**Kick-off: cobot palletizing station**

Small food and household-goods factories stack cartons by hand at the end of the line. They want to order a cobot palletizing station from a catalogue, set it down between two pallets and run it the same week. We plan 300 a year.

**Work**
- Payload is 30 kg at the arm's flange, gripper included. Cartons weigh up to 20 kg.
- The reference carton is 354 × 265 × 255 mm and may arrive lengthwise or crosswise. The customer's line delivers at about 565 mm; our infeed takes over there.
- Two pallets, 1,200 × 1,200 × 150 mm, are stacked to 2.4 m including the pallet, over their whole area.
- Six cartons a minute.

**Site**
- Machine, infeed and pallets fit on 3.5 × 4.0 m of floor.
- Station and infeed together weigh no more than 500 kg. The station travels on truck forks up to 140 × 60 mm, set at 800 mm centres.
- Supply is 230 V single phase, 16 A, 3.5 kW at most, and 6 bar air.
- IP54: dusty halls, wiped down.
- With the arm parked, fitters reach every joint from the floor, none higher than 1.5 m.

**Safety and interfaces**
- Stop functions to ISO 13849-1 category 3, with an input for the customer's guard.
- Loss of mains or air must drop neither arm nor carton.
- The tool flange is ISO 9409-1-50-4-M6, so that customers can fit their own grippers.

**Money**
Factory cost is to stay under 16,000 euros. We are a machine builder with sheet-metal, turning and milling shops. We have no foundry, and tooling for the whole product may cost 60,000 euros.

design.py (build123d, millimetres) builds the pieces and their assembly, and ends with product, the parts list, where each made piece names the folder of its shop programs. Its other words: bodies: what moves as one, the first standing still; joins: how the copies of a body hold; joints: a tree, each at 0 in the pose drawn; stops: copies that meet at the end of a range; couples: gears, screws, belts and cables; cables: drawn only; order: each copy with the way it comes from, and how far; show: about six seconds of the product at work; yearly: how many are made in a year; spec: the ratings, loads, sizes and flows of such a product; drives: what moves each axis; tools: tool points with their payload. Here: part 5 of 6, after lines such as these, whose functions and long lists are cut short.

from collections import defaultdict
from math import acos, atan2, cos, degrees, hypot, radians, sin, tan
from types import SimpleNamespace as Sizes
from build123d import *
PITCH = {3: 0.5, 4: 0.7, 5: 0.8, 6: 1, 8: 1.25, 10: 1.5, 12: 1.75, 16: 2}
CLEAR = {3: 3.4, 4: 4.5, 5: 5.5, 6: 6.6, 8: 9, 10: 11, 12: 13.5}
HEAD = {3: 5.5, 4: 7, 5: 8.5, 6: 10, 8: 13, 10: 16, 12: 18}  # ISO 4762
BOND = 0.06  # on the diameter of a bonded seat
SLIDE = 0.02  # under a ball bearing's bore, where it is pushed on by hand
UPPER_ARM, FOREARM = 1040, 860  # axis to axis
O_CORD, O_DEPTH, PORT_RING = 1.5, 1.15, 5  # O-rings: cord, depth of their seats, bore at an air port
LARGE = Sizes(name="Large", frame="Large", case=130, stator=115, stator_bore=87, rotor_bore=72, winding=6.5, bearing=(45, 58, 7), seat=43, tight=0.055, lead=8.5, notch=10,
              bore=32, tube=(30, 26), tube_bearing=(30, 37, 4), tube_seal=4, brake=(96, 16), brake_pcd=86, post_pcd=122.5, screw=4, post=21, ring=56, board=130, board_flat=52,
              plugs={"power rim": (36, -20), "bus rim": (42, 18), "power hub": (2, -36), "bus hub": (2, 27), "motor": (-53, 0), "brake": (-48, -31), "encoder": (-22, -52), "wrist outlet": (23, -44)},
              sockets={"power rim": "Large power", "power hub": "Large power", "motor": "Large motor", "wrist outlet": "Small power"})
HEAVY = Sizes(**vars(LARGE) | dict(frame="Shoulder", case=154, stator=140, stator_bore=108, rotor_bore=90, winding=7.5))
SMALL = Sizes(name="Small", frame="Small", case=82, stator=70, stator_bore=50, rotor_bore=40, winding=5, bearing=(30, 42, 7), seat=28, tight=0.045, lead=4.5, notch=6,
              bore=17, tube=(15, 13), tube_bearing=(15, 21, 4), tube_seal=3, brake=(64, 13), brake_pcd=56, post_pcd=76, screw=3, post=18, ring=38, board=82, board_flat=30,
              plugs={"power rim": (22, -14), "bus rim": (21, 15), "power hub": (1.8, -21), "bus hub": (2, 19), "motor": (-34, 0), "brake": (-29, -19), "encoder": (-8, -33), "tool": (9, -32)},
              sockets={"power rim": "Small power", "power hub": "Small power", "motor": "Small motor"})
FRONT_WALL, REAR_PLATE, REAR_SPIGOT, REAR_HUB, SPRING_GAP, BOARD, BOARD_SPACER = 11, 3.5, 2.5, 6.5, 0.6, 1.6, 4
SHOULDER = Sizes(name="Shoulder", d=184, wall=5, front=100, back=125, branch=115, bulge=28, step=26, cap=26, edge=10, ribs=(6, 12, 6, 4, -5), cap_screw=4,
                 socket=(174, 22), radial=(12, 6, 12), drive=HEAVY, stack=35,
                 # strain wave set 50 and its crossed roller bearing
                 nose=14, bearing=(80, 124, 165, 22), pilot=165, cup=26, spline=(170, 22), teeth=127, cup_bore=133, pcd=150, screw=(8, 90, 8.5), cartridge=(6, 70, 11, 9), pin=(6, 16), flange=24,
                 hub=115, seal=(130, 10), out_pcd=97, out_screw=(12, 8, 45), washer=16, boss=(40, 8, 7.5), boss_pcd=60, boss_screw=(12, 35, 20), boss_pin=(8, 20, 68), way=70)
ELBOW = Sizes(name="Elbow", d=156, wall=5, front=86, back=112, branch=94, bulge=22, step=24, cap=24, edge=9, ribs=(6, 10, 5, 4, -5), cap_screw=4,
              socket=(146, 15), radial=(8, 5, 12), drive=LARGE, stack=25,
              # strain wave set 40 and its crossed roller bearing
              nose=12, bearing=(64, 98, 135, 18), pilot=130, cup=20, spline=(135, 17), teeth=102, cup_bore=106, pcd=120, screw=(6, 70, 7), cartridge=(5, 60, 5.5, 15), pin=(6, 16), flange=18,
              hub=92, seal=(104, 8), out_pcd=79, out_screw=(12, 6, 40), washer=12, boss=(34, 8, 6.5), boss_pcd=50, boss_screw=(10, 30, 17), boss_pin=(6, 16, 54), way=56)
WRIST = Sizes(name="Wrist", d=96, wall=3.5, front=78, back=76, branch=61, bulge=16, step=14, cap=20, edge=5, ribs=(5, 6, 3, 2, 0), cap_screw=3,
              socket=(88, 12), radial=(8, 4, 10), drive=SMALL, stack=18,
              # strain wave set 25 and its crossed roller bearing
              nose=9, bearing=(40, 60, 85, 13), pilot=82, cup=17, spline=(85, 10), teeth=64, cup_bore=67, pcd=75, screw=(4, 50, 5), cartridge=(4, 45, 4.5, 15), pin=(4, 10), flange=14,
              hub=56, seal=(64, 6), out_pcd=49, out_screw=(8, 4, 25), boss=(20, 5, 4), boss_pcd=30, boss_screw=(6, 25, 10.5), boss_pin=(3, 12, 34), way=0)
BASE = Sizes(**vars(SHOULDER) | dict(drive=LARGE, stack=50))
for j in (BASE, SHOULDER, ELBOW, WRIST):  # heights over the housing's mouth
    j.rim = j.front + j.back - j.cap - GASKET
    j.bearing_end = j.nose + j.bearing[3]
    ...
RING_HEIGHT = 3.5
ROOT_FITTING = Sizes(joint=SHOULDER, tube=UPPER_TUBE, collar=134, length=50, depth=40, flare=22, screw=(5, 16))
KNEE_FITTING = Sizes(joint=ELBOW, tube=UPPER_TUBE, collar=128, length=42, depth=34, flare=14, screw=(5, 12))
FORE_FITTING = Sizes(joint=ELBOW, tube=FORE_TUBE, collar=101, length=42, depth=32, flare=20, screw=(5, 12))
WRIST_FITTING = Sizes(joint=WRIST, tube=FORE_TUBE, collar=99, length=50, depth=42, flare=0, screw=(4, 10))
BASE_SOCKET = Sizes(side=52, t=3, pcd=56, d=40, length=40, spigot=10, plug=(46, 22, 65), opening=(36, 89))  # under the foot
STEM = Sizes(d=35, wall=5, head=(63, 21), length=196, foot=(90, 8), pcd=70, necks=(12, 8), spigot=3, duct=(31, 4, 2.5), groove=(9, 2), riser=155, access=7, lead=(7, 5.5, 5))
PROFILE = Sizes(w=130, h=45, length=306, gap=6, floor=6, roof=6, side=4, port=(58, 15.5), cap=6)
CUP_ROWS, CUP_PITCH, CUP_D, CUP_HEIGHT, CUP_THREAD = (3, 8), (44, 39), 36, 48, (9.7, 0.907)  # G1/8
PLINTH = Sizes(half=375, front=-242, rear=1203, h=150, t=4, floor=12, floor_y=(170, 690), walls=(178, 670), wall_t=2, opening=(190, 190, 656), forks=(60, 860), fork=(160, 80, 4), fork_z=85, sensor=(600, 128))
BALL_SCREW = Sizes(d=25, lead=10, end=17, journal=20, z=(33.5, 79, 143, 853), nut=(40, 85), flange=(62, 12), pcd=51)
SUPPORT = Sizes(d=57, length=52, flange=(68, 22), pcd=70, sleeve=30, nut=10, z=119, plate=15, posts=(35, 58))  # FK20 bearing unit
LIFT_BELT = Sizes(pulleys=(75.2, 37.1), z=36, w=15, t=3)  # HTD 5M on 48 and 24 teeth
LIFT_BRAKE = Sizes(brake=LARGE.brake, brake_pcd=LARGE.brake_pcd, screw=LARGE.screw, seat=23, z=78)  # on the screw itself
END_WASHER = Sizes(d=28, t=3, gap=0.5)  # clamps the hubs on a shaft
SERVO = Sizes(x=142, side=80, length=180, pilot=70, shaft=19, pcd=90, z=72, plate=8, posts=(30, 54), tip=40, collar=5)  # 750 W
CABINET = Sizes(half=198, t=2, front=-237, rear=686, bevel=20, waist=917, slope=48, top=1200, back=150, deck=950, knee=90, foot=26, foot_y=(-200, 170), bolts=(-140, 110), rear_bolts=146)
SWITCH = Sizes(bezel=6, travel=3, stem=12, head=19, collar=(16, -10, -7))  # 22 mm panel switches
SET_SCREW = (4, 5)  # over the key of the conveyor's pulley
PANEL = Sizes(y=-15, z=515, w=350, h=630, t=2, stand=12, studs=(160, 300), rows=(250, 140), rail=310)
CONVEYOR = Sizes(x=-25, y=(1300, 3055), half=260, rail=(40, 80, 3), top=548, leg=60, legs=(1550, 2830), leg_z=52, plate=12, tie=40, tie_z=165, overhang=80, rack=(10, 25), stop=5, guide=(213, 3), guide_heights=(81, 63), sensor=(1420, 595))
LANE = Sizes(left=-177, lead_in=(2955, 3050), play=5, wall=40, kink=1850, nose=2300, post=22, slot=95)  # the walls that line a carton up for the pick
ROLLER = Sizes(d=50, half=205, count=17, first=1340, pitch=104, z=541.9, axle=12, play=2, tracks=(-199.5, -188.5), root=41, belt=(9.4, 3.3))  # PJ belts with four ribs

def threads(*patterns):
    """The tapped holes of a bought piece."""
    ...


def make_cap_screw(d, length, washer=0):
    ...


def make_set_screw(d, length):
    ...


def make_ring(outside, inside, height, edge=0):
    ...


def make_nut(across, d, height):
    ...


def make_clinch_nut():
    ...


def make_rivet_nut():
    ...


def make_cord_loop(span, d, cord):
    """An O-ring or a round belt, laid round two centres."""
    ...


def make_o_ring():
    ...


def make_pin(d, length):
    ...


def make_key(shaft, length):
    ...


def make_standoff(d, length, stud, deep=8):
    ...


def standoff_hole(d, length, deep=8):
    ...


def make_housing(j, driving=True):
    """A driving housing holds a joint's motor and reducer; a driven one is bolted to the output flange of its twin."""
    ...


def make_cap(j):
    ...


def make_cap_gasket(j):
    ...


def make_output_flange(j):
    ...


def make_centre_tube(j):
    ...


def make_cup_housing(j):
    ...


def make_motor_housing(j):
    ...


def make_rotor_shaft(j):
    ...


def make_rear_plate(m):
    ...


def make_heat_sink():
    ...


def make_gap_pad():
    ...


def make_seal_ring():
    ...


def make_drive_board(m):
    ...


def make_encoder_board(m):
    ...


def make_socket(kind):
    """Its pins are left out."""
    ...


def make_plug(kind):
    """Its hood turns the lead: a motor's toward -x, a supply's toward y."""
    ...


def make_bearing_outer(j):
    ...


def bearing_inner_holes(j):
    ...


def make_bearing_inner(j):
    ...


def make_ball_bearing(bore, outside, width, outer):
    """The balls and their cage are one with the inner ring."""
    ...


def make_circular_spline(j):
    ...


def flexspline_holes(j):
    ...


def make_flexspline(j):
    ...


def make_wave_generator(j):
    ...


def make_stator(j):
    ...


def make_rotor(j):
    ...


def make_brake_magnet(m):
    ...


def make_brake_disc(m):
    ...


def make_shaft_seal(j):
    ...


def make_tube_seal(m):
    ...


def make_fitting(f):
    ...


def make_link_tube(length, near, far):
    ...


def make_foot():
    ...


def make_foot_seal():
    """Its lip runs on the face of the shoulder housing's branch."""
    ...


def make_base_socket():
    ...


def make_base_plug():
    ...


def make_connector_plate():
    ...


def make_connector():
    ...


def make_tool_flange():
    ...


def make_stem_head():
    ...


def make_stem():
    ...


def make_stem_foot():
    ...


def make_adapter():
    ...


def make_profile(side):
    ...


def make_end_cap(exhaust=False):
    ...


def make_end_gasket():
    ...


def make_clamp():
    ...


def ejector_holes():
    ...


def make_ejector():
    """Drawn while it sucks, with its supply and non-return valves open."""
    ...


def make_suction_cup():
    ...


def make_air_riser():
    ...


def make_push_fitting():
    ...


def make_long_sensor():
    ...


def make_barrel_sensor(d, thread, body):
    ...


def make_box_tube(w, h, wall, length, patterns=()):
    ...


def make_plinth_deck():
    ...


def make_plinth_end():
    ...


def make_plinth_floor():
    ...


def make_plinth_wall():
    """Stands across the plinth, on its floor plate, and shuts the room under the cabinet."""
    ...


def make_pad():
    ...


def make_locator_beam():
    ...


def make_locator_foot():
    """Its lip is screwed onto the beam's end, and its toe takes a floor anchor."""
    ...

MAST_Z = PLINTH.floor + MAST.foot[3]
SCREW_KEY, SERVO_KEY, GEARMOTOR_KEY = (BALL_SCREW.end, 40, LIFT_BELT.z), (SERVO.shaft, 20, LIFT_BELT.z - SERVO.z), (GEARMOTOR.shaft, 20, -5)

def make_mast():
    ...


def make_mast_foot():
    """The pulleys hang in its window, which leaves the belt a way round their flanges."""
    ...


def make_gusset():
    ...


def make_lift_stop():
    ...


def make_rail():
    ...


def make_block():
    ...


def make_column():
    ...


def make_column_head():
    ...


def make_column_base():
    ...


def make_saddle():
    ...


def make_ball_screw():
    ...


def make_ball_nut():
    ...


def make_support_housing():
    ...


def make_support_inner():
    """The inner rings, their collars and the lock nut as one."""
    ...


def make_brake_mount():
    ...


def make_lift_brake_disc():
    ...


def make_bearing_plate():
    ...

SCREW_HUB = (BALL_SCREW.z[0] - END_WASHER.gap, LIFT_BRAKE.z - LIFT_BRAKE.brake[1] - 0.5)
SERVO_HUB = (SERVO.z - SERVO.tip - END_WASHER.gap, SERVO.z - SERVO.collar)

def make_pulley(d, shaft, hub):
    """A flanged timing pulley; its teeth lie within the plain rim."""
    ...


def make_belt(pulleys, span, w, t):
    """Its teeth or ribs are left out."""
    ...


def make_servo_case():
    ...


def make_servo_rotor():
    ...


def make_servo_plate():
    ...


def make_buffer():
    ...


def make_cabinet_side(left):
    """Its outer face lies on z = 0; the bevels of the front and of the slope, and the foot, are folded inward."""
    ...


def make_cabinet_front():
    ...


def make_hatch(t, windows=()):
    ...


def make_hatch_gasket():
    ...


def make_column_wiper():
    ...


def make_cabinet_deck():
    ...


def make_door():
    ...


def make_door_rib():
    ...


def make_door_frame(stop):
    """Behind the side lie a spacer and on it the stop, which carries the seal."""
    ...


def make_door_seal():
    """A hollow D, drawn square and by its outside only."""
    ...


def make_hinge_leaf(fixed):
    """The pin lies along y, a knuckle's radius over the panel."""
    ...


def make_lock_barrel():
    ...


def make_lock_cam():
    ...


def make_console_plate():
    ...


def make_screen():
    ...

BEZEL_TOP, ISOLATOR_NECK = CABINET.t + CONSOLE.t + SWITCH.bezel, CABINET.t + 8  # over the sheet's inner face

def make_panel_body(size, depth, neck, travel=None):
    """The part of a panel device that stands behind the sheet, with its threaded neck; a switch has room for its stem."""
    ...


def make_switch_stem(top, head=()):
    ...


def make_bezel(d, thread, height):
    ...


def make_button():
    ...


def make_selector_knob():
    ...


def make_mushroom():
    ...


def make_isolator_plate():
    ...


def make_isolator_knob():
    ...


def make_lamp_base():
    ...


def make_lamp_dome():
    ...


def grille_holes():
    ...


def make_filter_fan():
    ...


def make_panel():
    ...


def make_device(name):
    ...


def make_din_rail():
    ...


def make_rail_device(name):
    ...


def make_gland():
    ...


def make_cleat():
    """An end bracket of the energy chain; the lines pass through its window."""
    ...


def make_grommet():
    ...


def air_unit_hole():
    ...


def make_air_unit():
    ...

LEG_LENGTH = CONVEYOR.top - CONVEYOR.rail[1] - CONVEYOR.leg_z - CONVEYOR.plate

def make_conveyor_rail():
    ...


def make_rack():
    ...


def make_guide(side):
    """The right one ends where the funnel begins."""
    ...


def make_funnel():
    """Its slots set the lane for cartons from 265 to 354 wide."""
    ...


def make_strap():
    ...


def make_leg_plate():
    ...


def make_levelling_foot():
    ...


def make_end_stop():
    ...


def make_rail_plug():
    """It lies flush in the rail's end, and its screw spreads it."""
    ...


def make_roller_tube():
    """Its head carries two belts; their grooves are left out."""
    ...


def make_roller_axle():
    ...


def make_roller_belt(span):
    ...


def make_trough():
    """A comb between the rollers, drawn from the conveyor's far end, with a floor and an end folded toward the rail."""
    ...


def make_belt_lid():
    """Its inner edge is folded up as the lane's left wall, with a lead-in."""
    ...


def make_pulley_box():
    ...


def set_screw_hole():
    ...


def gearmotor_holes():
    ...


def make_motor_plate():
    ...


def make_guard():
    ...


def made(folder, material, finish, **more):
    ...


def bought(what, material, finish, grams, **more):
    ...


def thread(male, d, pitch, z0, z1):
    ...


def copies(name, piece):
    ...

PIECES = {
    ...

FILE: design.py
    "Selector contact block": bought("22 mm selector switch, two positions with detent, 24 V 2 A", "PA6", "black plastic", 45, threads=thread(True, 22, 1, 0, BEZEL_TOP)),
    "Selector button": bought("22 mm selector switch, two positions with detent, 24 V 2 A", "PC", "black plastic", 5),
    "Button bezel": bought("front ring M22 x 1", "zinc", "chrome", 9, threads=thread(False, 22, 1, 0, 6)),
    "Stop collar": bought("emergency stop collar M22 x 1", "PA6", "black plastic", 5, threads=thread(False, 22, 1, 0, 6)),
    "Stop mushroom": bought("mushroom head 40 mm for the emergency stop, M12 x 1", "PA6", "#e01818 plastic", 14, threads=thread(False, 12, 1, 0, 8)),
    "Isolator": bought("main switch disconnector with detent, two poles, 230 V 25 A", "PA6", "grey plastic", 170, threads=thread(True, 22, 1, 0, ISOLATOR_NECK)),
    "Isolator shaft": bought("main switch disconnector with detent, two poles, 230 V 25 A", "PA6", "black plastic", 6),
    "Isolator plate": bought("main switch front plate 64 x 64", "PA6", "#f0d018 plastic", 25, threads=thread(False, 22, 1, 0, 8)),
    "Isolator knob": bought("main switch handle, lockable", "PA6", "#e01818 plastic", 25),
    "Lamp holder": bought("three-colour LED signal lamp 24 V 2 W, M22 body", "PA6", "black plastic", 25, threads=thread(True, 22, 1, 0, 20)),
    "Lamp base": bought("signal lamp head 47 mm, opal dome on a black base, M22 x 1", "PC", "black plastic", 20, threads=thread(False, 22, 1, 0, 18)),
    "Lamp dome": bought("signal lamp head 47 mm, opal dome on a black base, M22 x 1", "PC", "#e8e8e8 plastic", 9),
    "Filter fan": bought("filter fan 154 x 154, 24 V 5 W, IP54", "ABS", "#7c7c7e plastic", 420, threads=threads(grille_holes())),
    "Arm supply": bought("enclosed power supply 230 V to 48 V 62 A, 3000 W", "aluminium", "aluminium", 3900),
    "Controller": bought("robot controller with two EtherCAT master ports, 24 V 40 W", "aluminium", "dark grey paint", 1400),
    "Conveyor inverter": bought("frequency inverter 230 V 200 W with STO", "aluminium", "dark grey plastic", 700),
    "Lift drive": bought("servo drive 230 V 750 W with STO, EtherCAT and 24 V logic supply", "aluminium", "black plastic", 1200),
    "Braking resistor": bought("shunt regulator with braking resistor 48 V 200 W", "aluminium", "aluminium", 350),
    "Mains filter": bought("mains filter 250 V 20 A", "aluminium", "steel", 450),
    "DIN rail": bought("DIN rail 35 x 7.5, 310 long", "steel", "zinc steel", 105),
    "Breaker": bought("circuit breaker C16, two poles, 230 V, clips on DIN rail", "PA6", "white plastic", 230),
    "Contactor": bought("safety contactor 230 V 25 A with mirror contact, coil 24 V, clips on DIN rail", "PA6", "grey plastic", 380),
    "DC breaker": bought("DC circuit breaker B63, 60 V, clips on DIN rail", "PA6", "white plastic", 170),
    "DC contactor": bought("DC contactor 48 V 80 A with mirror contact, coil 24 V, clips on DIN rail", "PA6", "grey plastic", 420),
    "Fuse terminal": bought("fuse terminal with a 2 A fuse for each of two ways, 60 V, clips on DIN rail", "PA6", "grey plastic", 35),
    "Safety relay": bought("safety controller PL e, 24 V, with EtherCAT, two-channel inputs, monitored reset and six timed two-pole relay outputs 48 V 4 A, clips on DIN rail", "PA6", "yellow plastic", 480),
    "Control supply": bought("power supply 230 V to 24 V 10 A, clips on DIN rail", "PA6", "aluminium", 900),
    "IO module": bought("EtherCAT I/O module 24 V, 16 in 16 out, clips on DIN rail", "PA6", "light grey plastic", 160),
    "Terminals": bought("terminal block set with earth terminals, clips on DIN rail", "PA6", "grey plastic", 150),
    "Cable gland": bought("cable gland M20 x 1.5, brass", "brass", "nickel", 45, threads=thread(True, 20, 1.5, 0, -10)),
    "Gland nut": bought("gland lock nut M20 x 1.5", "brass", "nickel", 10, threads=thread(False, 20, 1.5, 0, 5)),
    "Cable cleat": bought("end bracket with strain relief comb, and half of its energy chain 32 x 12 inside, radius 55, 600 long", "PA6", "black plastic", 150),
    "Grommet": bought("cable grommet for a 30 mm hole", "rubber EPDM", "black rubber", 4),
    "Earth lug": bought("earth ring terminal M6, 4 mm2", "copper", "tin", 1.2),
    "Air coupling": bought("bulkhead push-in air coupling M20 x 1.5", "brass", "nickel", 50, threads=thread(True, 20, 1.5, 0, -10)),
    "Air unit": bought("filter regulator with hand shut-off valve and pressure switch 24 V, 400 l/min", "aluminium", "grey paint", 520, threads=threads(air_unit_hole())),
    "Arm foot": made("arm_foot", "aluminium A356", "#d4d4d6 paint"),
    "Connector plate": made("connector_plate", "aluminium 6061-T6", "aluminium"),
    "Base seal ring": made("base_seal_ring", "aluminium 6061-T6", "aluminium"),
    "Connector nut": bought("connector lock nut M20 x 1", "brass", "nickel", 10, threads=thread(False, 20, 1, 0, 5)),
    "Foot connector": bought("circular connector M20, IP67, with blanking plug", "brass", "nickel", 110, threads=thread(True, 20, 1, 0, -8)),
    "Foot seal": bought("axial lip seal 174 x 179 x 4.3", "rubber NBR", "black rubber", 4),
    "Base socket": bought("hybrid flange socket M40 x 1.5, keyed, IP67: two poles of 70 A, eight signal poles and an air coupling 6", "aluminium", "nickel", 160, threads=thread(True, BASE_SOCKET.d, 1.5, -BASE_SOCKET.plug[1], -BASE_SOCKET.length)),
    "Base plug": bought("hybrid cable plug with coupling nut M40 x 1.5, keyed, IP67, with cord grips", "aluminium", "nickel", 170, threads=thread(False, BASE_SOCKET.d, 1.5, -BASE_SOCKET.plug[1], -BASE_SOCKET.length)),
    "Base motor housing": made("base_motor_housing", "aluminium 6061-T6", "aluminium"),
    "Base centre tube": made("base_centre_tube", "steel C45", "steel"),
    "Base rotor shaft": made("base_rotor_shaft", "alloy steel 42CrMo4", "steel"),
    "Base stator": bought("frameless torque motor 115 x 50, bore 72, 8.2 N m at 46 A, peak 16.7 N m at 94 A, wound for 2400 rpm at 48 V", "laminated silicon steel and copper", "copper", 1700),
    "Base rotor": bought("frameless torque motor 115 x 50, bore 72, 8.2 N m at 46 A, peak 16.7 N m at 94 A, wound for 2400 rpm at 48 V", "steel ring with neodymium magnets", "nickel", 730),
    "Shoulder bracket housing": made("shoulder_bracket_housing", "aluminium A356", "#d4d4d6 paint"),
    "Forearm housing": made("forearm_housing", "aluminium A356", "#d4d4d6 paint"),
    "Shoulder housing": made("shoulder_housing", "aluminium A356", "#d4d4d6 paint"),
    "Shoulder cap": made("shoulder_cap", "aluminium A356", "#d4d4d6 paint"),
    "Shoulder gasket": made("shoulder_gasket", "rubber NBR", "grey rubber"),
    "Shoulder output flange": made("shoulder_output_flange", "alloy steel 42CrMo4", "steel"),
    "Shoulder centre tube": made("shoulder_centre_tube", "steel C45", "steel"),
    "Shoulder cup housing": made("shoulder_cup_housing", "aluminium 6061-T6", "aluminium"),
    "Shoulder motor housing": made("shoulder_motor_housing", "aluminium 6061-T6", "aluminium"),
    "Shoulder rotor shaft": made("shoulder_rotor_shaft", "alloy steel 42CrMo4", "steel"),
    "Shoulder rear plate": made("shoulder_rear_plate", "aluminium 6061-T6", "aluminium"),
    "Shoulder standoff": bought("hexagon standoff M4 x 21, male and female, stud 6", "brass", "brass", 7.5, threads=threads(standoff_hole(HEAVY.screw, HEAVY.post)) + thread(True, HEAVY.screw, PITCH[HEAVY.screw], 0, -6)),
    "Shoulder circular spline 120": bought("strain wave reducer, cup component set 50, 120 to 1, high torque, with hollow wave generator, boss tapped and reamed to order", "cast iron", "grey steel", 1640),
    "Shoulder flexspline 120": bought("strain wave reducer, cup component set 50, 120 to 1, high torque, with hollow wave generator, boss tapped and reamed to order", "alloy steel", "bright steel", 640, threads=threads(flexspline_holes(SHOULDER))),
    "Shoulder wave generator 120": bought("strain wave reducer, cup component set 50, 120 to 1, high torque, with hollow wave generator, boss tapped and reamed to order", "bearing steel", "bright steel", 920),
    "Shoulder circular spline 160": bought("strain wave reducer, cup component set 50, 160 to 1, high torque, with hollow wave generator, boss tapped and reamed to order", "cast iron", "grey steel", 1640),
    "Shoulder flexspline 160": bought("strain wave reducer, cup component set 50, 160 to 1, high torque, with hollow wave generator, boss tapped and reamed to order", "alloy steel", "bright steel", 640, threads=threads(flexspline_holes(SHOULDER))),
    "Shoulder wave generator 160": bought("strain wave reducer, cup component set 50, 160 to 1, high torque, with hollow wave generator, boss tapped and reamed to order", "bearing steel", "bright steel", 920),
    "Shoulder output bearing outer": bought("bolted crossed roller bearing 80 x 165 x 22, static 50.9 kN, drilled to order", "bearing steel", "bright steel", 1400),
    "Shoulder output bearing inner": bought("bolted crossed roller bearing 80 x 165 x 22, static 50.9 kN, drilled to order", "bearing steel", "bright steel", 1200, threads=threads(bearing_inner_holes(SHOULDER))),
    "Shoulder stator": bought("frameless torque motor 140 x 35, bore 90, 10.4 N m at 65 A, peak 13.6 N m at 85 A, wound for 2700 rpm at 48 V", "laminated silicon steel and copper", "copper", 1900),
    "Shoulder rotor": bought("frameless torque motor 140 x 35, bore 90, 10.4 N m at 65 A, peak 13.6 N m at 85 A, wound for 2700 rpm at 48 V", "steel ring with neodymium magnets", "nickel", 690),
    "Shoulder shaft seal": bought("radial shaft seal 115 x 130 x 10", "rubber NBR", "black rubber", 25),
    "Elbow housing": made("elbow_housing", "aluminium A356", "#d4d4d6 paint"),
    "Elbow cap": made("elbow_cap", "aluminium A356", "#d4d4d6 paint"),
    "Elbow gasket": made("elbow_gasket", "rubber NBR", "grey rubber"),
    "Elbow output flange": made("elbow_output_flange", "alloy steel 42CrMo4", "steel"),
    "Elbow centre tube": made("elbow_centre_tube", "steel C45", "steel"),
    "Elbow cup housing": made("elbow_cup_housing", "aluminium 6061-T6", "aluminium"),
    "Elbow motor housing": made("elbow_motor_housing", "aluminium 6061-T6", "aluminium"),
    "Elbow rotor shaft": made("elbow_rotor_shaft", "alloy steel 42CrMo4", "steel"),
    "Elbow circular spline 160": bought("strain wave reducer, cup component set 40, 160 to 1, high torque, with hollow wave generator, boss tapped and reamed to order", "cast iron", "grey steel", 770),

    "Elbow flexspline 160": bought("strain wave reducer, cup component set 40, 160 to 1, high torque, with hollow wave generator, boss tapped and reamed to order", "alloy steel", "bright steel", 320, threads=threads(flexspline_holes(ELBOW))),
    "Elbow wave generator 160": bought("strain wave reducer, cup component set 40, 160 to 1, high torque, with hollow wave generator, boss tapped and reamed to order", "bearing steel", "bright steel", 480),
    "Elbow output bearing outer": bought("bolted crossed roller bearing 64 x 135 x 18, static 38 kN, drilled to order", "bearing steel", "bright steel", 850),
    "Elbow output bearing inner": bought("bolted crossed roller bearing 64 x 135 x 18, static 38 kN, drilled to order", "bearing steel", "bright steel", 560, threads=threads(bearing_inner_holes(ELBOW))),
    "Elbow stator": bought("frameless torque motor 115 x 25, bore 72, 4.3 N m at 32 A, peak 7.5 N m at 56 A, wound for 3200 rpm at 48 V", "laminated silicon steel and copper", "copper", 920),
    "Elbow rotor": bought("frameless torque motor 115 x 25, bore 72, 4.3 N m at 32 A, peak 7.5 N m at 56 A, wound for 3200 rpm at 48 V", "steel ring with neodymium magnets", "nickel", 367),
    "Elbow shaft seal": bought("radial shaft seal 92 x 104 x 8", "rubber NBR", "black rubber", 20),
    "Wrist housing": made("wrist_housing", "aluminium A356", "#d4d4d6 paint"),
    "Wrist cap": made("wrist_cap", "aluminium A356", "#d4d4d6 paint"),
    "Wrist gasket": made("wrist_gasket", "rubber NBR", "grey rubber"),
    "Wrist output flange": made("wrist_output_flange", "aluminium 7075-T6", "aluminium"),
    "Wrist centre tube": made("wrist_centre_tube", "steel C45", "steel"),
    "Wrist cup housing": made("wrist_cup_housing", "aluminium 6061-T6", "aluminium"),
    "Wrist motor housing": made("wrist_motor_housing", "aluminium 6061-T6", "aluminium"),
    "Wrist rotor shaft": made("wrist_rotor_shaft", "alloy steel 42CrMo4", "steel"),
    "Wrist circular spline 100": bought("strain wave reducer, cup component set 25, 100 to 1, high torque, with hollow wave generator, boss tapped and reamed to order", "cast iron", "grey steel", 210),
    "Wrist flexspline 100": bought("strain wave reducer, cup component set 25, 100 to 1, high torque, with hollow wave generator, boss tapped and reamed to order", "alloy steel", "bright steel", 84, threads=threads(flexspline_holes(WRIST))),
    "Wrist wave generator 100": bought("strain wave reducer, cup component set 25, 100 to 1, high torque, with hollow wave generator, boss tapped and reamed to order", "bearing steel", "bright steel", 126),
    "Wrist output bearing outer": bought("bolted crossed roller bearing 40 x 85 x 13, static 15 kN, drilled to order", "bearing steel", "bright steel", 250),
    "Wrist output bearing inner": bought("bolted crossed roller bearing 40 x 85 x 13, static 15 kN, drilled to order", "bearing steel", "bright steel", 140, threads=threads(bearing_inner_holes(WRIST))),
    "Wrist stator": bought("frameless torque motor 70 x 18, bore 40, 1.25 N m at 9 A, peak 2.9 N m at 20 A, wound for 3000 rpm at 48 V", "laminated silicon steel and copper", "copper", 250),
    "Wrist rotor": bought("frameless torque motor 70 x 18, bore 40, 1.25 N m at 9 A, peak 2.9 N m at 20 A, wound for 3000 rpm at 48 V", "steel ring with neodymium magnets", "nickel", 90),
    "Wrist shaft seal": bought("radial shaft seal 56 x 64 x 6", "rubber NBR", "black rubber", 12),
    "Large rear plate": made("large_rear_plate", "aluminium 6061-T6", "aluminium"),
    "Heat sink": made("heat_sink", "aluminium 6063-T6", "aluminium"),
    "Gap pad": bought("self-adhesive thermal gap pad 44 x 16.5 x 1.25, 6 W/m K, insulating", "silicone rubber", "grey rubber", 2.8),
    "Large drive board": made("large_drive_board", "FR4", "green"),
    "Large bearing outer": bought("thin section bearing 45 x 58 x 7, radial, sealed, 5.3 kN", "bearing steel", "bright steel", 23),
    "Large bearing inner": bought("thin section bearing 45 x 58 x 7, radial, sealed, 5.3 kN", "bearing steel", "bright steel", 16),
    "Large wave washer": bought("wave washer for a 58 mm bearing, free height 1.5", "spring steel", "blackened steel", 2),
    "Large tube bearing outer": bought("thin section bearing 30 x 37 x 4, radial, sealed, 1.1 kN", "bearing steel", "bright steel", 4),
    "Large tube bearing inner": bought("thin section bearing 30 x 37 x 4, radial, sealed, 1.1 kN", "bearing steel", "bright steel", 3),
    "Large tube seal": bought("radial shaft seal 30 x 37 x 4, FKM", "rubber FKM", "black rubber", 3),
    "Large brake": bought("hollow spring-applied brake 10 N m, 24 V 12 W, bore 43, 96 x 16", "steel", "blackened steel", 490),
    "Large brake disc": bought("hollow spring-applied brake 10 N m, 24 V 12 W, bore 43, 96 x 16", "steel", "steel", 70),
    "Large motor encoder ring": bought("magnetic encoder ring 56, incremental", "steel", "black magnetic rim on steel", 27),
    "Large output encoder ring": bought("magnetic encoder ring 42, absolute 19 bit", "steel", "black magnetic rim on steel", 10),
    "Large encoder board": bought("dual magnetic encoder read head 130, BiSS-C, 3.3 V 0.15 A", "FR4", "black plastic", 36),
    "Large standoff": bought("hexagon standoff M4 x 21, male and female", "brass", "brass", 8, threads=threads(standoff_hole(LARGE.screw, LARGE.post)) + thread(True, LARGE.screw, PITCH[LARGE.screw], 0, -12)),
    "Large spacer": bought("spacer sleeve for M4, 4 long", "brass", "brass", 0.8),
    "Small rear plate": made("small_rear_plate", "aluminium 6061-T6", "aluminium"),
    "Small drive board": made("small_drive_board", "FR4", "green"),
    "Small bearing outer": bought("thin section bearing 30 x 42 x 7, radial, sealed, 3.4 kN", "bearing steel", "bright steel", 15),
    "Small bearing inner": bought("thin section bearing 30 x 42 x 7, radial, sealed, 3.4 kN", "bearing steel", "bright steel", 11),
    "Small wave washer": bought("wave washer for a 42 mm bearing, free height 1.5", "spring steel", "blackened steel", 1),
    "Small tube bearing outer": bought("thin section bearing 15 x 21 x 4, radial, sealed, 0.9 kN", "bearing steel", "bright steel", 2),
    "Small tube bearing inner": bought("thin section bearing 15 x 21 x 4, radial, sealed, 0.9 kN", "bearing steel", "bright steel", 1.5),
    "Small tube seal": bought("radial shaft seal 15 x 21 x 3, FKM", "rubber FKM", "black rubber", 1.5),
    "Small brake": bought("hollow spring-applied brake 1.5 N m, 24 V 6 W, bore 28, 64 x 13", "steel", "blackened steel", 170),
    "Small brake disc": bought("hollow spring-applied brake 1.5 N m, 24 V 6 W, bore 28, 64 x 13", "steel", "steel", 22),
    "Small motor encoder ring": bought("magnetic encoder ring 38, incremental", "steel", "black magnetic rim on steel", 14),
    "Small output encoder ring": bought("magnetic encoder ring 27, absolute 19 bit", "steel", "black magnetic rim on steel", 6),
    "Small encoder board": bought("dual magnetic encoder read head 82, BiSS-C, 3.3 V 0.15 A", "FR4", "black plastic", 18),
    "Small standoff": bought("hexagon standoff M3 x 18, male and female", "brass", "brass", 4, threads=threads(standoff_hole(SMALL.screw, SMALL.post)) + thread(True, SMALL.screw, PITCH[SMALL.screw], 0, -12)),
    "Small spacer": bought("spacer sleeve for M3, 4 long", "brass", "brass", 0.4),
    "Large motor socket": bought("Mega-Fit header 76829-0112, 12 poles of 23 A, 4 to a phase", "LCP", "black plastic", 9),
    "Large motor plug": bought("Mega-Fit plug, 12 poles of 23 A, keyed and latching, with side-exit hood", "PA6", "black plastic", 16),
    "Large power socket": bought("Mega-Fit header 76829-0108, 8 poles of 23 A, 4 to a rail", "LCP", "black plastic", 6),
    "Large power plug": bought("Mega-Fit plug, 8 poles of 23 A, keyed and latching, with side-exit hood", "PA6", "black plastic", 11),
    "Small motor socket": bought("Micro-Fit header 43045-1212, 12 poles of 8.5 A, 4 to a phase", "LCP", "black plastic", 2),
    "Small motor plug": bought("Micro-Fit plug, 12 poles of 8.5 A, keyed and latching, with side-exit hood", "PA6", "black plastic", 4.5),
    "Small power socket": bought("Micro-Fit header 43045-0612, 6 poles of 8.5 A, 3 to a rail", "LCP", "black plastic", 1.2),
    "Small power plug": bought("Micro-Fit plug, 6 poles of 8.5 A, keyed and latching, with side-exit hood", "PA6", "black plastic", 2.6),
    "Root fitting": made("root_fitting", "aluminium 6061-T6", "aluminium"),
    "Elbow fitting": made("elbow_fitting", "aluminium 6061-T6", "aluminium"),
    "Forearm fitting": made("forearm_fitting", "aluminium 6061-T6", "aluminium"),
    "Wrist fitting": made("wrist_fitting", "aluminium 6061-T6", "aluminium"),
    "Upper tube": made("upper_tube", "aluminium 6061-T6", "#1e1e1e paint"),
    "Forearm tube": made("forearm_tube", "aluminium 6061-T6", "#1e1e1e paint"),
    "Tool flange": made("tool_flange", "aluminium 6061-T6", "aluminium"),
    "Stem head": made("stem_head", "aluminium 6061-T6", "aluminium"),
    "Stem": made("stem", "aluminium 6061-T6", "aluminium"),
    "Stem foot": made("stem_foot", "aluminium 6061-T6", "aluminium"),
    "Adapter plate": made("adapter_plate", "aluminium 6061-T6", "aluminium"),
    "Left profile": made("left_profile", "aluminium 6063-T6", "#a8a6a2 paint"),
    "Right profile": made("right_profile", "aluminium 6063-T6", "#a8a6a2 paint"),
    "End cap": made("end_cap", "aluminium 6061-T6", "#38383a paint"),
    "Exhaust cap": made("exhaust_cap", "aluminium 6061-T6", "#38383a paint"),
    "End gasket": made("end_gasket", "rubber NBR", "black rubber"),
    "Side clamp": made("side_clamp", "aluminium 6061-T6", "#a89880 paint"),
    "Ejector": bought("multi-stage vacuum ejector with bistable supply valve, blow-off valve, non-return valve, NPN open-collector vacuum switch and silencer, 12 V, 200 l/min of suction from 65 l/min of air at 4 bar", "PA6", "black plastic", 380, threads=threads(ejector_holes())),
    "Suction cup": bought("bellows suction cup 36 mm, 2.5 folds, G1/8 male with self-closing valve, 34 N", "silicone", "#2050b0 rubber", 16, threads=thread(True, *CUP_THREAD, 0, PROFILE.floor)),
    "Push-in fitting": bought("swivel push-in fitting M5 for 6 mm hose, with sealing ring", "brass", "nickel", 9, threads=thread(True, 5, 0.8, 0, -5)),
    "Air riser": bought("extension nipple M5 x 155, male and female, with sealing ring", "brass", "nickel", 55, threads=thread(True, 5, 0.8, 0, -6) + thread(False, 5, 0.8, STEM.riser, STEM.riser - 7)),
    "Duct O-ring": bought("O-ring 47 x 1.5", "rubber NBR", "black rubber", 0.3),
    "Carton sensor": bought("diffuse light sensor M5, NPN open collector, 10 to 30 V", "stainless steel 304", "stainless steel", 8, threads=thread(True, 5, 0.8, 0, -20)),
    "Light sensor": bought("diffuse light sensor M12 x 1, range set to 200 mm at most, 24 V", "brass", "nickel", 25, threads=thread(True, 12, 1, 0, -55)),
    "Sensor boss": bought("weld boss M12 x 1, 20 x 12, unplated", "mild steel S235", "steel", 19, threads=thread(False, 12, 1, 0, 12)),
    "Rivet nut": bought("blind rivet nut M5, flat head, sheet 0.5-3, steel", "steel", "zinc steel", 2, threads=thread(False, 5, 0.8, -6.5, -12)),
    "Set screw": {"bought": "ISO4026 M4x5"},
    "Dowel 6x16": {"bought": "ISO2338 6x16"},
    "Dowel 6x14": {"bought": "ISO2338 6x14"},
    "Dowel 4x10": {"bought": "ISO2338 4x10"},
    "Hard dowel 3x12": bought("hardened dowel pin 3 m6 x 12, steel, ISO 8734", "hardened steel, 60 HRC", "ground steel", 0.66),
    "Hard dowel 6x16": bought("hardened dowel pin 6 m6 x 16, steel, ISO 8734", "hardened steel, 60 HRC", "ground steel", 3.5),
    "Hard dowel 8x20": bought("hardened dowel pin 8 m6 x 20, steel, ISO 8734", "hardened steel, 60 HRC", "ground steel", 7.9),
    "Conveyor rail": made("conveyor_rail", "mild steel S235", "#e2e2e4 paint"),
    "Roller rack": made("roller_rack", "mild steel S235", "#e2e2e4 paint"),
    "Conveyor leg": made("conveyor_leg", "mild steel S235", "#e2e2e4 paint"),
    "Leg plate": made("leg_plate", "mild steel S235", "#e2e2e4 paint"),
    "Long tie": made("long_tie", "mild steel S235", "#e2e2e4 paint"),
    "Cross tie": made("cross_tie", "mild steel S235", "#e2e2e4 paint"),
    "End stop": made("end_stop", "mild steel S235", "#e2e2e4 paint"),
    "Motor plate": made("motor_plate", "mild steel S235", "#e2e2e4 paint"),
    "Motor guard": made("motor_guard", "mild steel S235", "#e2e2e4 paint"),
    "Belt trough": made("belt_trough", "mild steel S235", "#e2e2e4 paint"),
    "Pulley box": made("pulley_box", "mild steel S235", "#e2e2e4 paint"),
    "Belt lid": made("belt_lid", "steel DC01", "#98d494 paint"),
    "Left guide": made("left_guide", "steel DC01", "#98d494 paint"),
    "Right guide": made("right_guide", "steel DC01", "#98d494 paint"),
    "Funnel guide": made("funnel_guide", "steel DC01", "#98d494 paint"),
    "Conveyor strap": made("conveyor_strap", "mild steel S235", "#e2e2e4 paint"),
    "Funnel post": bought("hexagon standoff M5 x 22, male and female", "steel", "zinc steel", 11, threads=threads(standoff_hole(5, LANE.post, 11)) + thread(True, 5, 0.8, 0, -13)),
    "Rail plug": bought("flush plug for tube 80 x 40 x 3, with spreading screw", "PA6", "#e2e2e4 plastic", 16),
    "Levelling foot": bought("levelling foot 90, M12", "stainless steel 304", "stainless steel", 420, threads=thread(True, 12, 1.75, 42, 90)),
    "Roller": bought("conveyor roller 50 x 410 on ball bearings, with poly-V head 43, axle 12", "steel", "#a6d8a2 paint", 820),
    "Roller axle": bought("conveyor roller 50 x 410 on ball bearings, with poly-V head 43, axle 12", "steel", "zinc steel", 390),
    "Roller belt": bought("elastic poly-V belt 4 PJ 336, 150 N a strand", "rubber EPDM", "black rubber", 11),
    "Drive belt": bought("elastic poly-V belt 4 PJ 360, 150 N a strand", "rubber EPDM", "black rubber", 12),
    "Drive pulley": bought("poly-V pulley 43, 4 PJ, bore 14 with keyway", "steel", "steel", 150, threads=threads(set_screw_hole())),
    "Gearmotor": bought("right-angle gear motor 230 V 120 W, 113 rpm, 7 N m", "aluminium", "#202020 paint", 4800, threads=threads(gearmotor_holes())),
    "Gearmotor shaft": bought("right-angle gear motor 230 V 120 W, 113 rpm, 7 N m", "steel", "bright steel", 350),
    "Pallet": bought("plastic pallet 1200 x 1200 x 150", "HDPE", "#222222 plastic", 16000, prop=True),
    "Carton": bought("carton 354 x 265 x 255", "card", "#c9a47c paint", 600, prop=True),
    "Screw M3x10": {"bought": "ISO4762 M3x10"},
    "Screw M3x12": {"bought": "ISO4762 M3x12"},
    "Screw M3x14": {"bought": "ISO4762 M3x14"},
    "Screw M4x6": {"bought": "ISO4762 M4x6"},
    "Screw M4x8": {"bought": "ISO4762 M4x8"},
    "Screw M4x10": {"bought": "ISO4762 M4x10"},
    "Screw M4x12": {"bought": "ISO4762 M4x12"},
    "Screw M4x16": {"bought": "ISO4762 M4x16"},
    "Screw M4x25": {"bought": "ISO4762 M4x25"},
    "Screw M4x40": {"bought": "ISO4762 M4x40"},
    "Screw M4x45": {"bought": "ISO4762 M4x45"},
    "Screw M4x50": {"bought": "ISO4762 M4x50"},
    "Screw M5x16": {"bought": "ISO4762 M5x16"},
    "Screw M5x60": {"bought": "ISO4762 M5x60"},
    "Screw M6x10": {"bought": "ISO4762 M6x10"},
    "Screw M6x12": {"bought": "ISO4762 M6x12"},
    "Screw M6x16": {"bought": "ISO4762 M6x16"},
    "Screw M6x18": {"bought": "ISO4762 M6x18"},
    "Screw M6x20": {"bought": "ISO4762 M6x20"},
    "Screw M6x25": {"bought": "ISO4762 M6x25"},
    "Screw M6x70": {"bought": "ISO4762 M6x70"},
    "Screw M8x30": {"bought": "ISO4762 M8x30"},
    "Screw M8x90": {"bought": "ISO4762 M8x90"},
    "Screw M10x30": {"bought": "ISO4762 M10x30"},
    "Screw M12x35": {"bought": "ISO4762 M12x35"},
    "High-tensile screw M6x25": {"bought": "ISO4762 M6x25 12.9"},
    "High-tensile screw M6x70": {"bought": "ISO4762 M6x70 12.9"},  # tightened to 12 N m, which the casting under its head bears
    "High-tensile screw M10x30": {"bought": "ISO4762 M10x30 12.9"},
    "High-tensile screw M12x35": {"bought": "ISO4762 M12x35 12.9"},
    "High-tensile washer screw M6x40": bought("cap screw M6 x 40 with captive hardened washer 12, 12.9", "steel", "blackened steel", 12, threads=thread(True, 6, 1, 0, -40)),
    "High-tensile washer screw M8x45": bought("cap screw M8 x 45 with captive hardened washer 16, 12.9", "steel", "blackened steel", 25, threads=thread(True, 8, 1.25, 0, -45)),
    "Flat screw M4x8": {"bought": "ISO10642 M4x8", "finish": "stainless steel"},
    "Flat screw M4x10": {"bought": "ISO10642 M4x10", "finish": "stainless steel"},
    "Flat screw M4x12": {"bought": "ISO10642 M4x12", "finish": "stainless steel"},
    "Flat screw M4x16": {"bought": "ISO10642 M4x16", "finish": "stainless steel"},
    "Flat screw M4x25": {"bought": "ISO10642 M4x25", "finish": "stainless steel"},
    "Flat screw M5x12": {"bought": "ISO10642 M5x12", "finish": "stainless steel"},
    "Flat screw M5x16": {"bought": "ISO10642 M5x16", "finish": "stainless steel"},
    "Flat screw M6x12": {"bought": "ISO10642 M6x12", "finish": "stainless steel"},
    "Flat screw M6x16": {"bought": "ISO10642 M6x16", "finish": "stainless steel"},
}

if __name__ == "__main__":
    assembly = Compound(children=[
        *copies("Plinth deck", make_plinth_deck()),  # Plinth deck
        *copies("Plinth end", make_plinth_end()),  # Plinth end
        *copies("Plinth floor", make_plinth_floor()),  # Plinth floor
        *copies("Plinth wall", make_plinth_wall()),  # Plinth wall
        *copies("Fork pocket", make_box_tube(*PLINTH.fork, 2 * (PLINTH.half - PLINTH.t))),  # Fork pocket
        *copies("Anchor pad", make_pad()),  # Anchor pad
        *copies("Locator beam", make_locator_beam()),  # Locator beam
        *copies("Locator foot", make_locator_foot()),  # Locator foot
        *copies("Mast", make_mast()),  # Mast
        *copies("Mast foot", make_mast_foot()),  # Mast foot
        *copies("Gusset", make_gusset()),  # Gusset
        *copies("Column", make_column()),  # Column
        *copies("Column head", make_column_head()),  # Column head
        *copies("Column base", make_column_base()),  # Column base
        *copies("Saddle", make_saddle()),  # Saddle
        *copies("Bearing plate", make_bearing_plate()),  # Bearing plate
        *copies("Lift stop", make_lift_stop()),  # Lift stop
        *copies("Servo plate", make_servo_plate()),  # Servo plate
        *copies("Brake mount", make_brake_mount()),  # Brake mount
        *copies("Rail", make_rail()),  # Rail
        *copies("Rail block", make_block()),  # Rail block
        *copies("Ball screw", make_ball_screw()),  # Ball screw
        *copies("Ball nut", make_ball_nut()),  # Ball nut
        *copies("Screw bearing housing", make_support_housing()),  # Screw bearing housing
        *copies("Screw bearing inner", make_support_inner()),  # Screw bearing inner
        *copies("Screw pulley", make_pulley(LIFT_BELT.pulleys[0], BALL_SCREW.end, SCREW_HUB)),  # Screw pulley
        *copies("Motor pulley", make_pulley(LIFT_BELT.pulleys[1], SERVO.shaft, SERVO_HUB)),  # Motor pulley
        *copies("Lift belt", make_belt(LIFT_BELT.pulleys, SERVO.x, LIFT_BELT.w, LIFT_BELT.t)),  # Lift belt
        *copies("Lift brake", make_brake_magnet(LIFT_BRAKE)),  # Lift brake
        *copies("Lift brake disc", make_lift_brake_disc()),  # Lift brake disc
        *copies("End washer", make_ring(END_WASHER.d, CLEAR[6], END_WASHER.t)),  # End washer
        *copies("Key 5x5x20", make_key(*GEARMOTOR_KEY[:2])),  # Key 5x5x20
        *copies("Key 5x5x40", make_key(*SCREW_KEY[:2])),  # Key 5x5x40
        *copies("Key 6x6x20", make_key(*SERVO_KEY[:2])),  # Key 6x6x20
        *copies("Lift servo", make_servo_case()),  # Lift servo
        *copies("Lift servo rotor", make_servo_rotor()),  # Lift servo rotor
        *copies("Servo post", make_standoff(8, SERVO.z - SERVO.plate - MAST_Z, 14, 17)),  # Servo post
        *copies("Bearing post", make_standoff(8, SUPPORT.z - SUPPORT.plate - MAST_Z, 14, 17)),  # Bearing post
        *copies("Washer screw M5x12", make_cap_screw(5, 12, 15)),  # Washer screw M5x12
        *copies("Washer screw M6x16", make_cap_screw(6, 16, 14)),  # Washer screw M6x16
        *copies("Washer screw M8x20", make_cap_screw(8, 20, 18)),  # Washer screw M8x20
        *copies("Washer screw M8x30", make_cap_screw(8, 30, 18)),  # Washer screw M8x30
        *copies("Clinch nut", make_clinch_nut()),  # Clinch nut
        *copies("Sensor nut", make_nut(18, 12, 6)),  # Sensor nut
        *copies("Foot nut", make_nut(18, 12, 6)),  # Foot nut
        *copies("Port O-ring", make_o_ring()),  # Port O-ring
        *copies("Buffer", make_buffer()),  # Buffer
        *copies("Proximity sensor", make_long_sensor()),  # Proximity sensor
        *copies("Left side", make_cabinet_side(True)),  # Left side
        *copies("Right side", make_cabinet_side(False)),  # Right side
        *copies("Cabinet front", make_cabinet_front()),  # Cabinet front
        *copies("Cabinet deck", make_cabinet_deck()),  # Cabinet deck
        *copies("Door", make_door()),  # Door
        *copies("Door rib", make_door_rib()),  # Door rib
        *copies("Door spacer", make_door_frame(False)),  # Door spacer
        *copies("Door stop", make_door_frame(True)),  # Door stop
        *copies("Hatch", make_hatch(CABINET.t)),  # Hatch
        *copies("Hatch gasket", make_hatch_gasket()),  # Hatch gasket
        *copies("Column wiper", make_column_wiper()),  # Column wiper
        *copies("Door seal", make_door_seal()),  # Door seal
        *copies("Console plate", make_console_plate()),  # Console plate
        *copies("Electrical plate", make_panel()),  # Electrical plate
        *copies("Weld boss", make_ring(20, 6, PANEL.stand)),  # Weld boss
        *copies("Hinge leaf", make_hinge_leaf(True)),  # Hinge leaf
        *copies("Door hinge leaf", make_hinge_leaf(False)),  # Door hinge leaf
        *copies("Lock barrel", make_lock_barrel()),  # Lock barrel
        *copies("Lock cam", make_lock_cam()),  # Lock cam
        *copies("Lock bezel", make_bezel(28, 19, 6)),  # Lock bezel
        *copies("Touchscreen", make_screen()),  # Touchscreen
        *copies("Stop contact block", make_panel_body((30, 40), 45, BEZEL_TOP, SWITCH.travel)),  # Stop contact block
        *copies("Stop button", make_switch_stem(BEZEL_TOP + 8)),  # Stop button
        *copies("Red contact block", make_panel_body((30, 40), 45, BEZEL_TOP, SWITCH.travel)),  # Red contact block
        *copies("Red button", make_button()),  # Red button
        *copies("Yellow contact block", make_panel_body((30, 40), 45, BEZEL_TOP, SWITCH.travel)),  # Yellow contact block
        *copies("Yellow button", make_button()),  # Yellow button
        *copies("Green contact block", make_panel_body((30, 40), 45, BEZEL_TOP, SWITCH.travel)),  # Green contact block
        *copies("Green button", make_button()),  # Green button
        *copies("Selector contact block", make_panel_body((30, 40), 45, BEZEL_TOP, 0.05)),  # Selector contact block
        *copies("Selector button", make_selector_knob()),  # Selector button
        *copies("Button bezel", make_bezel(29, 22, SWITCH.bezel)),  # Button bezel
        *copies("Stop collar", make_bezel(34, 22, SWITCH.bezel)),  # Stop collar
        *copies("Stop mushroom", make_mushroom()),  # Stop mushroom
        *copies("Isolator", make_panel_body((52, 52), 70, ISOLATOR_NECK, 0.05)),  # Isolator
        *copies("Isolator shaft", make_switch_stem(ISOLATOR_NECK + 8.5)),  # Isolator shaft
        *copies("Isolator plate", make_isolator_plate()),  # Isolator plate
        *copies("Isolator knob", make_isolator_knob()),  # Isolator knob
        *copies("Lamp holder", make_panel_body((30, 30), 25, CABINET.t + 18)),  # Lamp holder
        *copies("Lamp base", make_lamp_base()),  # Lamp base
        *copies("Lamp dome", make_lamp_dome()),  # Lamp dome
        *copies("Filter fan", make_filter_fan()),  # Filter fan
        *copies("Arm supply", make_device("Arm supply")),  # Arm supply
        *copies("Controller", make_device("Controller")),  # Controller
        *copies("Conveyor inverter", make_device("Conveyor inverter")),  # Conveyor inverter
        *copies("Lift drive", make_device("Lift drive")),  # Lift drive
        *copies("Braking resistor", make_device("Braking resistor")),  # Braking resistor
        *copies("Mains filter", make_device("Mains filter")),  # Mains filter
        *copies("DIN rail", make_din_rail()),  # DIN rail
        *copies("Breaker", make_rail_device("Breaker")),  # Breaker
        *copies("Contactor", make_rail_device("Contactor")),  # Contactor
        *copies("DC breaker", make_rail_device("DC breaker")),  # DC breaker
        *copies("DC contactor", make_rail_device("DC contactor")),  # DC contactor
        *copies("Fuse terminal", make_rail_device("Fuse terminal")),  # Fuse terminal
        *copies("Safety relay", make_rail_device("Safety relay")),  # Safety relay
        *copies("Control supply", make_rail_device("Control supply")),  # Control supply
        *copies("IO module", make_rail_device("IO module")),  # IO module
        *copies("Terminals", make_rail_device("Terminals")),  # Terminals
        *copies("Cable gland", make_gland()),  # Cable gland
        *copies("Gland nut", make_nut(26, 20, 5)),  # Gland nut
        *copies("Cable cleat", make_cleat()),  # Cable cleat
        *copies("Grommet", make_grommet()),  # Grommet
        *copies("Earth lug", make_ring(14, CLEAR[6], 1)),  # Earth lug
        *copies("Air coupling", make_gland()),  # Air coupling
        *copies("Air unit", make_air_unit()),  # Air unit
        *copies("Arm foot", make_foot()),  # Arm foot
        *copies("Connector plate", make_connector_plate()),  # Connector plate
        *copies("Base seal ring", make_seal_ring()),  # Base seal ring
        *copies("Connector nut", make_nut(26, 20, 5)),  # Connector nut
        *copies("Foot connector", make_connector()),  # Foot connector
        *copies("Foot seal", make_foot_seal()),  # Foot seal
        *copies("Base socket", make_base_socket()),  # Base socket
        *copies("Base plug", make_base_plug()),  # Base plug
        *copies("Base motor housing", make_motor_housing(BASE)),  # Base motor housing
        *copies("Base centre tube", make_centre_tube(BASE)),  # Base centre tube
        *copies("Base rotor shaft", make_rotor_shaft(BASE)),  # Base rotor shaft
        *copies("Base stator", make_stator(BASE)),  # Base stator
        *copies("Base rotor", make_rotor(BASE)),  # Base rotor
        *copies("Shoulder bracket housing", make_housing(SHOULDER, False)),  # Shoulder bracket housing
        *copies("Forearm housing", make_housing(ELBOW, False)),  # Forearm housing
        *copies("Shoulder housing", make_housing(SHOULDER)),  # Shoulder housing
        *copies("Shoulder cap", make_cap(SHOULDER)),  # Shoulder cap
        *copies("Shoulder gasket", make_cap_gasket(SHOULDER)),  # Shoulder gasket
        *copies("Shoulder output flange", make_output_flange(SHOULDER)),  # Shoulder output flange
        *copies("Shoulder centre tube", make_centre_tube(SHOULDER)),  # Shoulder centre tube
        *copies("Shoulder cup housing", make_cup_housing(SHOULDER)),  # Shoulder cup housing
        *copies("Shoulder motor housing", make_motor_housing(SHOULDER)),  # Shoulder motor housing
        *copies("Shoulder rotor shaft", make_rotor_shaft(SHOULDER)),  # Shoulder rotor shaft
        *copies("Shoulder rear plate", make_rear_plate(HEAVY)),  # Shoulder rear plate
        *copies("Shoulder standoff", make_standoff(HEAVY.screw, HEAVY.post, 6)),  # Shoulder standoff
        *copies("Shoulder circular spline 120", make_circular_spline(SHOULDER)),  # Shoulder circular spline 120
        *copies("Shoulder flexspline 120", make_flexspline(SHOULDER)),  # Shoulder flexspline 120
        *copies("Shoulder wave generator 120", make_wave_generator(SHOULDER)),  # Shoulder wave generator 120
        *copies("Shoulder circular spline 160", make_circular_spline(SHOULDER)),  # Shoulder circular spline 160
        *copies("Shoulder flexspline 160", make_flexspline(SHOULDER)),  # Shoulder flexspline 160
        *copies("Shoulder wave generator 160", make_wave_generator(SHOULDER)),  # Shoulder wave generator 160
        *copies("Shoulder output bearing outer", make_bearing_outer(SHOULDER)),  # Shoulder output bearing outer
        *copies("Shoulder output bearing inner", make_bearing_inner(SHOULDER)),  # Shoulder output bearing inner
        *copies("Shoulder stator", make_stator(SHOULDER)),  # Shoulder stator
        *copies("Shoulder rotor", make_rotor(SHOULDER)),  # Shoulder rotor
        *copies("Shoulder shaft seal", make_shaft_seal(SHOULDER)),  # Shoulder shaft seal
        *copies("Elbow housing", make_housing(ELBOW)),  # Elbow housing
        *copies("Elbow cap", make_cap(ELBOW)),  # Elbow cap
        *copies("Elbow gasket", make_cap_gasket(ELBOW)),  # Elbow gasket
        *copies("Elbow output flange", make_output_flange(ELBOW)),  # Elbow output flange
        *copies("Elbow centre tube", make_centre_tube(ELBOW)),  # Elbow centre tube
        *copies("Elbow cup housing", make_cup_housing(ELBOW)),  # Elbow cup housing
        *copies("Elbow motor housing", make_motor_housing(ELBOW)),  # Elbow motor housing
        *copies("Elbow rotor shaft", make_rotor_shaft(ELBOW)),  # Elbow rotor shaft
        *copies("Elbow circular spline 160", make_circular_spline(ELBOW)),  # Elbow circular spline 160
        *copies("Elbow flexspline 160", make_flexspline(ELBOW)),  # Elbow flexspline 160
        *copies("Elbow wave generator 160", make_wave_generator(ELBOW)),  # Elbow wave generator 160
        *copies("Elbow output bearing outer", make_bearing_outer(ELBOW)),  # Elbow output bearing outer
        *copies("Elbow output bearing inner", make_bearing_inner(ELBOW)),  # Elbow output bearing inner
        *copies("Elbow stator", make_stator(ELBOW)),  # Elbow stator
        *copies("Elbow rotor", make_rotor(ELBOW)),  # Elbow rotor
        *copies("Elbow shaft seal", make_shaft_seal(ELBOW)),  # Elbow shaft seal
        *copies("Wrist housing", make_housing(WRIST)),  # Wrist housing
        *copies("Wrist cap", make_cap(WRIST)),  # Wrist cap
        *copies("Wrist gasket", make_cap_gasket(WRIST)),  # Wrist gasket
        *copies("Wrist output flange", make_output_flange(WRIST)),  # Wrist output flange
        *copies("Wrist centre tube", make_centre_tube(WRIST)),  # Wrist centre tube
        *copies("Wrist cup housing", make_cup_housing(WRIST)),  # Wrist cup housing
        *copies("Wrist motor housing", make_motor_housing(WRIST)),  # Wrist motor housing
        *copies("Wrist rotor shaft", make_rotor_shaft(WRIST)),  # Wrist rotor shaft
        *copies("Wrist circular spline 100", make_circular_spline(WRIST)),  # Wrist circular spline 100
        *copies("Wrist flexspline 100", make_flexspline(WRIST)),  # Wrist flexspline 100
        *copies("Wrist wave generator 100", make_wave_generator(WRIST)),  # Wrist wave generator 100
        *copies("Wrist output bearing outer", make_bearing_outer(WRIST)),  # Wrist output bearing outer
        *copies("Wrist output bearing inner", make_bearing_inner(WRIST)),  # Wrist output bearing inner
        *copies("Wrist stator", make_stator(WRIST)),  # Wrist stator
        *copies("Wrist rotor", make_rotor(WRIST)),  # Wrist rotor
        *copies("Wrist shaft seal", make_shaft_seal(WRIST)),  # Wrist shaft seal
        *copies("Large rear plate", make_rear_plate(LARGE)),  # Large rear plate
        *copies("Heat sink", make_heat_sink()),  # Heat sink
        *copies("Gap pad", make_gap_pad()),  # Gap pad
        *copies("Large drive board", make_drive_board(LARGE)),  # Large drive board
        *copies("Large bearing outer", make_ball_bearing(*LARGE.bearing, True)),  # Large bearing outer
        *copies("Large bearing inner", make_ball_bearing(*LARGE.bearing, False)),  # Large bearing inner
        *copies("Large wave washer", make_ring(LARGE.bearing[1] - 0.4, LARGE.bearing[1] - 5, SPRING_GAP)),  # Large wave washer
        *copies("Large tube bearing outer", make_ball_bearing(*LARGE.tube_bearing, True)),  # Large tube bearing outer
        *copies("Large tube bearing inner", make_ball_bearing(*LARGE.tube_bearing, False)),  # Large tube bearing inner
        *copies("Large tube seal", make_tube_seal(LARGE)),  # Large tube seal
        *copies("Large brake", make_brake_magnet(LARGE)),  # Large brake
        *copies("Large brake disc", make_brake_disc(LARGE)),  # Large brake disc
        *copies("Large motor encoder ring", make_ring(LARGE.ring, LARGE.seat + LARGE.tight + BOND, RING_HEIGHT)),  # Large motor encoder ring
        *copies("Large output encoder ring", make_ring(LARGE.seat - 1, LARGE.tube[0] + BOND - SLIDE, RING_HEIGHT - 1.5)),  # Large output encoder ring
        *copies("Large encoder board", make_encoder_board(LARGE)),  # Large encoder board
        *copies("Large standoff", make_standoff(LARGE.screw, LARGE.post, 12)),  # Large standoff
        *copies("Large spacer", make_ring(HEAD[LARGE.screw], CLEAR[LARGE.screw] - 0.2, BOARD_SPACER)),  # Large spacer
        *copies("Small rear plate", make_rear_plate(SMALL)),  # Small rear plate
        *copies("Small drive board", make_drive_board(SMALL)),  # Small drive board
        *copies("Small bearing outer", make_ball_bearing(*SMALL.bearing, True)),  # Small bearing outer
        *copies("Small bearing inner", make_ball_bearing(*SMALL.bearing, False)),  # Small bearing inner
        *copies("Small wave washer", make_ring(SMALL.bearing[1] - 0.4, SMALL.bearing[1] - 5, SPRING_GAP)),  # Small wave washer
        *copies("Small tube bearing outer", make_ball_bearing(*SMALL.tube_bearing, True)),  # Small tube bearing outer
        *copies("Small tube bearing inner", make_ball_bearing(*SMALL.tube_bearing, False)),  # Small tube bearing inner
        *copies("Small tube seal", make_tube_seal(SMALL)),  # Small tube seal
        *copies("Small brake", make_brake_magnet(SMALL)),  # Small brake
        *copies("Small brake disc", make_brake_disc(SMALL)),  # Small brake disc
        *copies("Small motor encoder ring", make_ring(SMALL.ring, SMALL.seat + SMALL.tight + BOND, RING_HEIGHT)),  # Small motor encoder ring

        *copies("Small output encoder ring", make_ring(SMALL.seat - 1, SMALL.tube[0] + BOND - SLIDE, RING_HEIGHT - 1.5)),  # Small output encoder ring
        *copies("Small encoder board", make_encoder_board(SMALL)),  # Small encoder board
        *copies("Small standoff", make_standoff(SMALL.screw, SMALL.post, 12)),  # Small standoff
        *copies("Small spacer", make_ring(HEAD[SMALL.screw], CLEAR[SMALL.screw] - 0.2, BOARD_SPACER)),  # Small spacer
        *copies("Large motor socket", make_socket("Large motor")),  # Large motor socket
        *copies("Large motor plug", make_plug("Large motor")),  # Large motor plug
        *copies("Large power socket", make_socket("Large power")),  # Large power socket
        *copies("Large power plug", make_plug("Large power")),  # Large power plug
        *copies("Small motor socket", make_socket("Small motor")),  # Small motor socket
        *copies("Small motor plug", make_plug("Small motor")),  # Small motor plug
        *copies("Small power socket", make_socket("Small power")),  # Small power socket
        *copies("Small power plug", make_plug("Small power")),  # Small power plug
        *copies("Root fitting", make_fitting(ROOT_FITTING)),  # Root fitting
        *copies("Elbow fitting", make_fitting(KNEE_FITTING)),  # Elbow fitting
        *copies("Forearm fitting", make_fitting(FORE_FITTING)),  # Forearm fitting
        *copies("Wrist fitting", make_fitting(WRIST_FITTING)),  # Wrist fitting
        *copies("Upper tube", make_link_tube(UPPER_ARM, ROOT_FITTING, KNEE_FITTING)),  # Upper tube
        *copies("Forearm tube", make_link_tube(FOREARM, FORE_FITTING, WRIST_FITTING)),  # Forearm tube
        *copies("Tool flange", make_tool_flange()),  # Tool flange
        *copies("Stem head", make_stem_head()),  # Stem head
        *copies("Stem", make_stem()),  # Stem
        *copies("Stem foot", make_stem_foot()),  # Stem foot
        *copies("Adapter plate", make_adapter()),  # Adapter plate
        *copies("Left profile", make_profile(-1)),  # Left profile
        *copies("Right profile", make_profile(1)),  # Right profile
        *copies("End cap", make_end_cap()),  # End cap
        *copies("Exhaust cap", make_end_cap(True)),  # Exhaust cap
        *copies("End gasket", make_end_gasket()),  # End gasket
        *copies("Side clamp", make_clamp()),  # Side clamp
        *copies("Ejector", make_ejector()),  # Ejector
        *copies("Suction cup", make_suction_cup()),  # Suction cup
        *copies("Push-in fitting", make_push_fitting()),  # Push-in fitting
        *copies("Air riser", make_air_riser()),  # Air riser
        *copies("Duct O-ring", make_cord_loop(2 * STEM.duct[0], STEM.groove[0], O_CORD)),  # Duct O-ring
        *copies("Carton sensor", make_barrel_sensor(5, 20, 14)),  # Carton sensor
        *copies("Light sensor", make_long_sensor()),  # Light sensor
        *copies("Sensor boss", make_ring(20, 12, PANEL.stand)),  # Sensor boss
        *copies("Rivet nut", make_rivet_nut()),  # Rivet nut
        *copies("Set screw", make_set_screw(*SET_SCREW)),  # Set screw
        *copies("Dowel 6x16", make_pin(6, 16)),  # Dowel 6x16
        *copies("Dowel 6x14", make_pin(6, 14)),  # Dowel 6x14
        *copies("Dowel 4x10", make_pin(4, 10)),  # Dowel 4x10
        *copies("Hard dowel 3x12", make_pin(3, 12)),  # Hard dowel 3x12
        *copies("Hard dowel 6x16", make_pin(6, 16)),  # Hard dowel 6x16
        *copies("Hard dowel 8x20", make_pin(8, 20)),  # Hard dowel 8x20
        *copies("Conveyor rail", make_conveyor_rail()),  # Conveyor rail
        *copies("Roller rack", make_rack()),  # Roller rack
        *copies("Conveyor leg", make_box_tube(CONVEYOR.leg, CONVEYOR.leg, 2, LEG_LENGTH)),  # Conveyor leg
        *copies("Leg plate", make_leg_plate()),  # Leg plate
        *copies("Long tie", make_box_tube(CONVEYOR.tie, CONVEYOR.tie, 2, CONVEYOR.legs[1] - CONVEYOR.legs[0] - CONVEYOR.leg)),  # Long tie
        *copies("Cross tie", make_box_tube(CONVEYOR.tie, CONVEYOR.tie, 2, 2 * (CONVEYOR.half - CONVEYOR.leg))),  # Cross tie
        *copies("End stop", make_end_stop()),  # End stop
        *copies("Motor plate", make_motor_plate()),  # Motor plate
        *copies("Motor guard", make_guard()),  # Motor guard
        *copies("Belt trough", make_trough()),  # Belt trough
        *copies("Pulley box", make_pulley_box()),  # Pulley box
        *copies("Belt lid", make_belt_lid()),  # Belt lid
        *copies("Left guide", make_guide(-1)),  # Left guide
        *copies("Right guide", make_guide(1)),  # Right guide
        *copies("Funnel guide", make_funnel()),  # Funnel guide
        *copies("Conveyor strap", make_strap()),  # Conveyor strap
        *copies("Funnel post", make_standoff(5, LANE.post, 13, 11)),  # Funnel post
        *copies("Rail plug", make_rail_plug()),  # Rail plug
        *copies("Levelling foot", make_levelling_foot()),  # Levelling foot
        *copies("Roller", make_roller_tube()),  # Roller
        *copies("Roller axle", make_roller_axle()),  # Roller axle
        *copies("Roller belt", make_roller_belt(ROLLER.pitch)),  # Roller belt
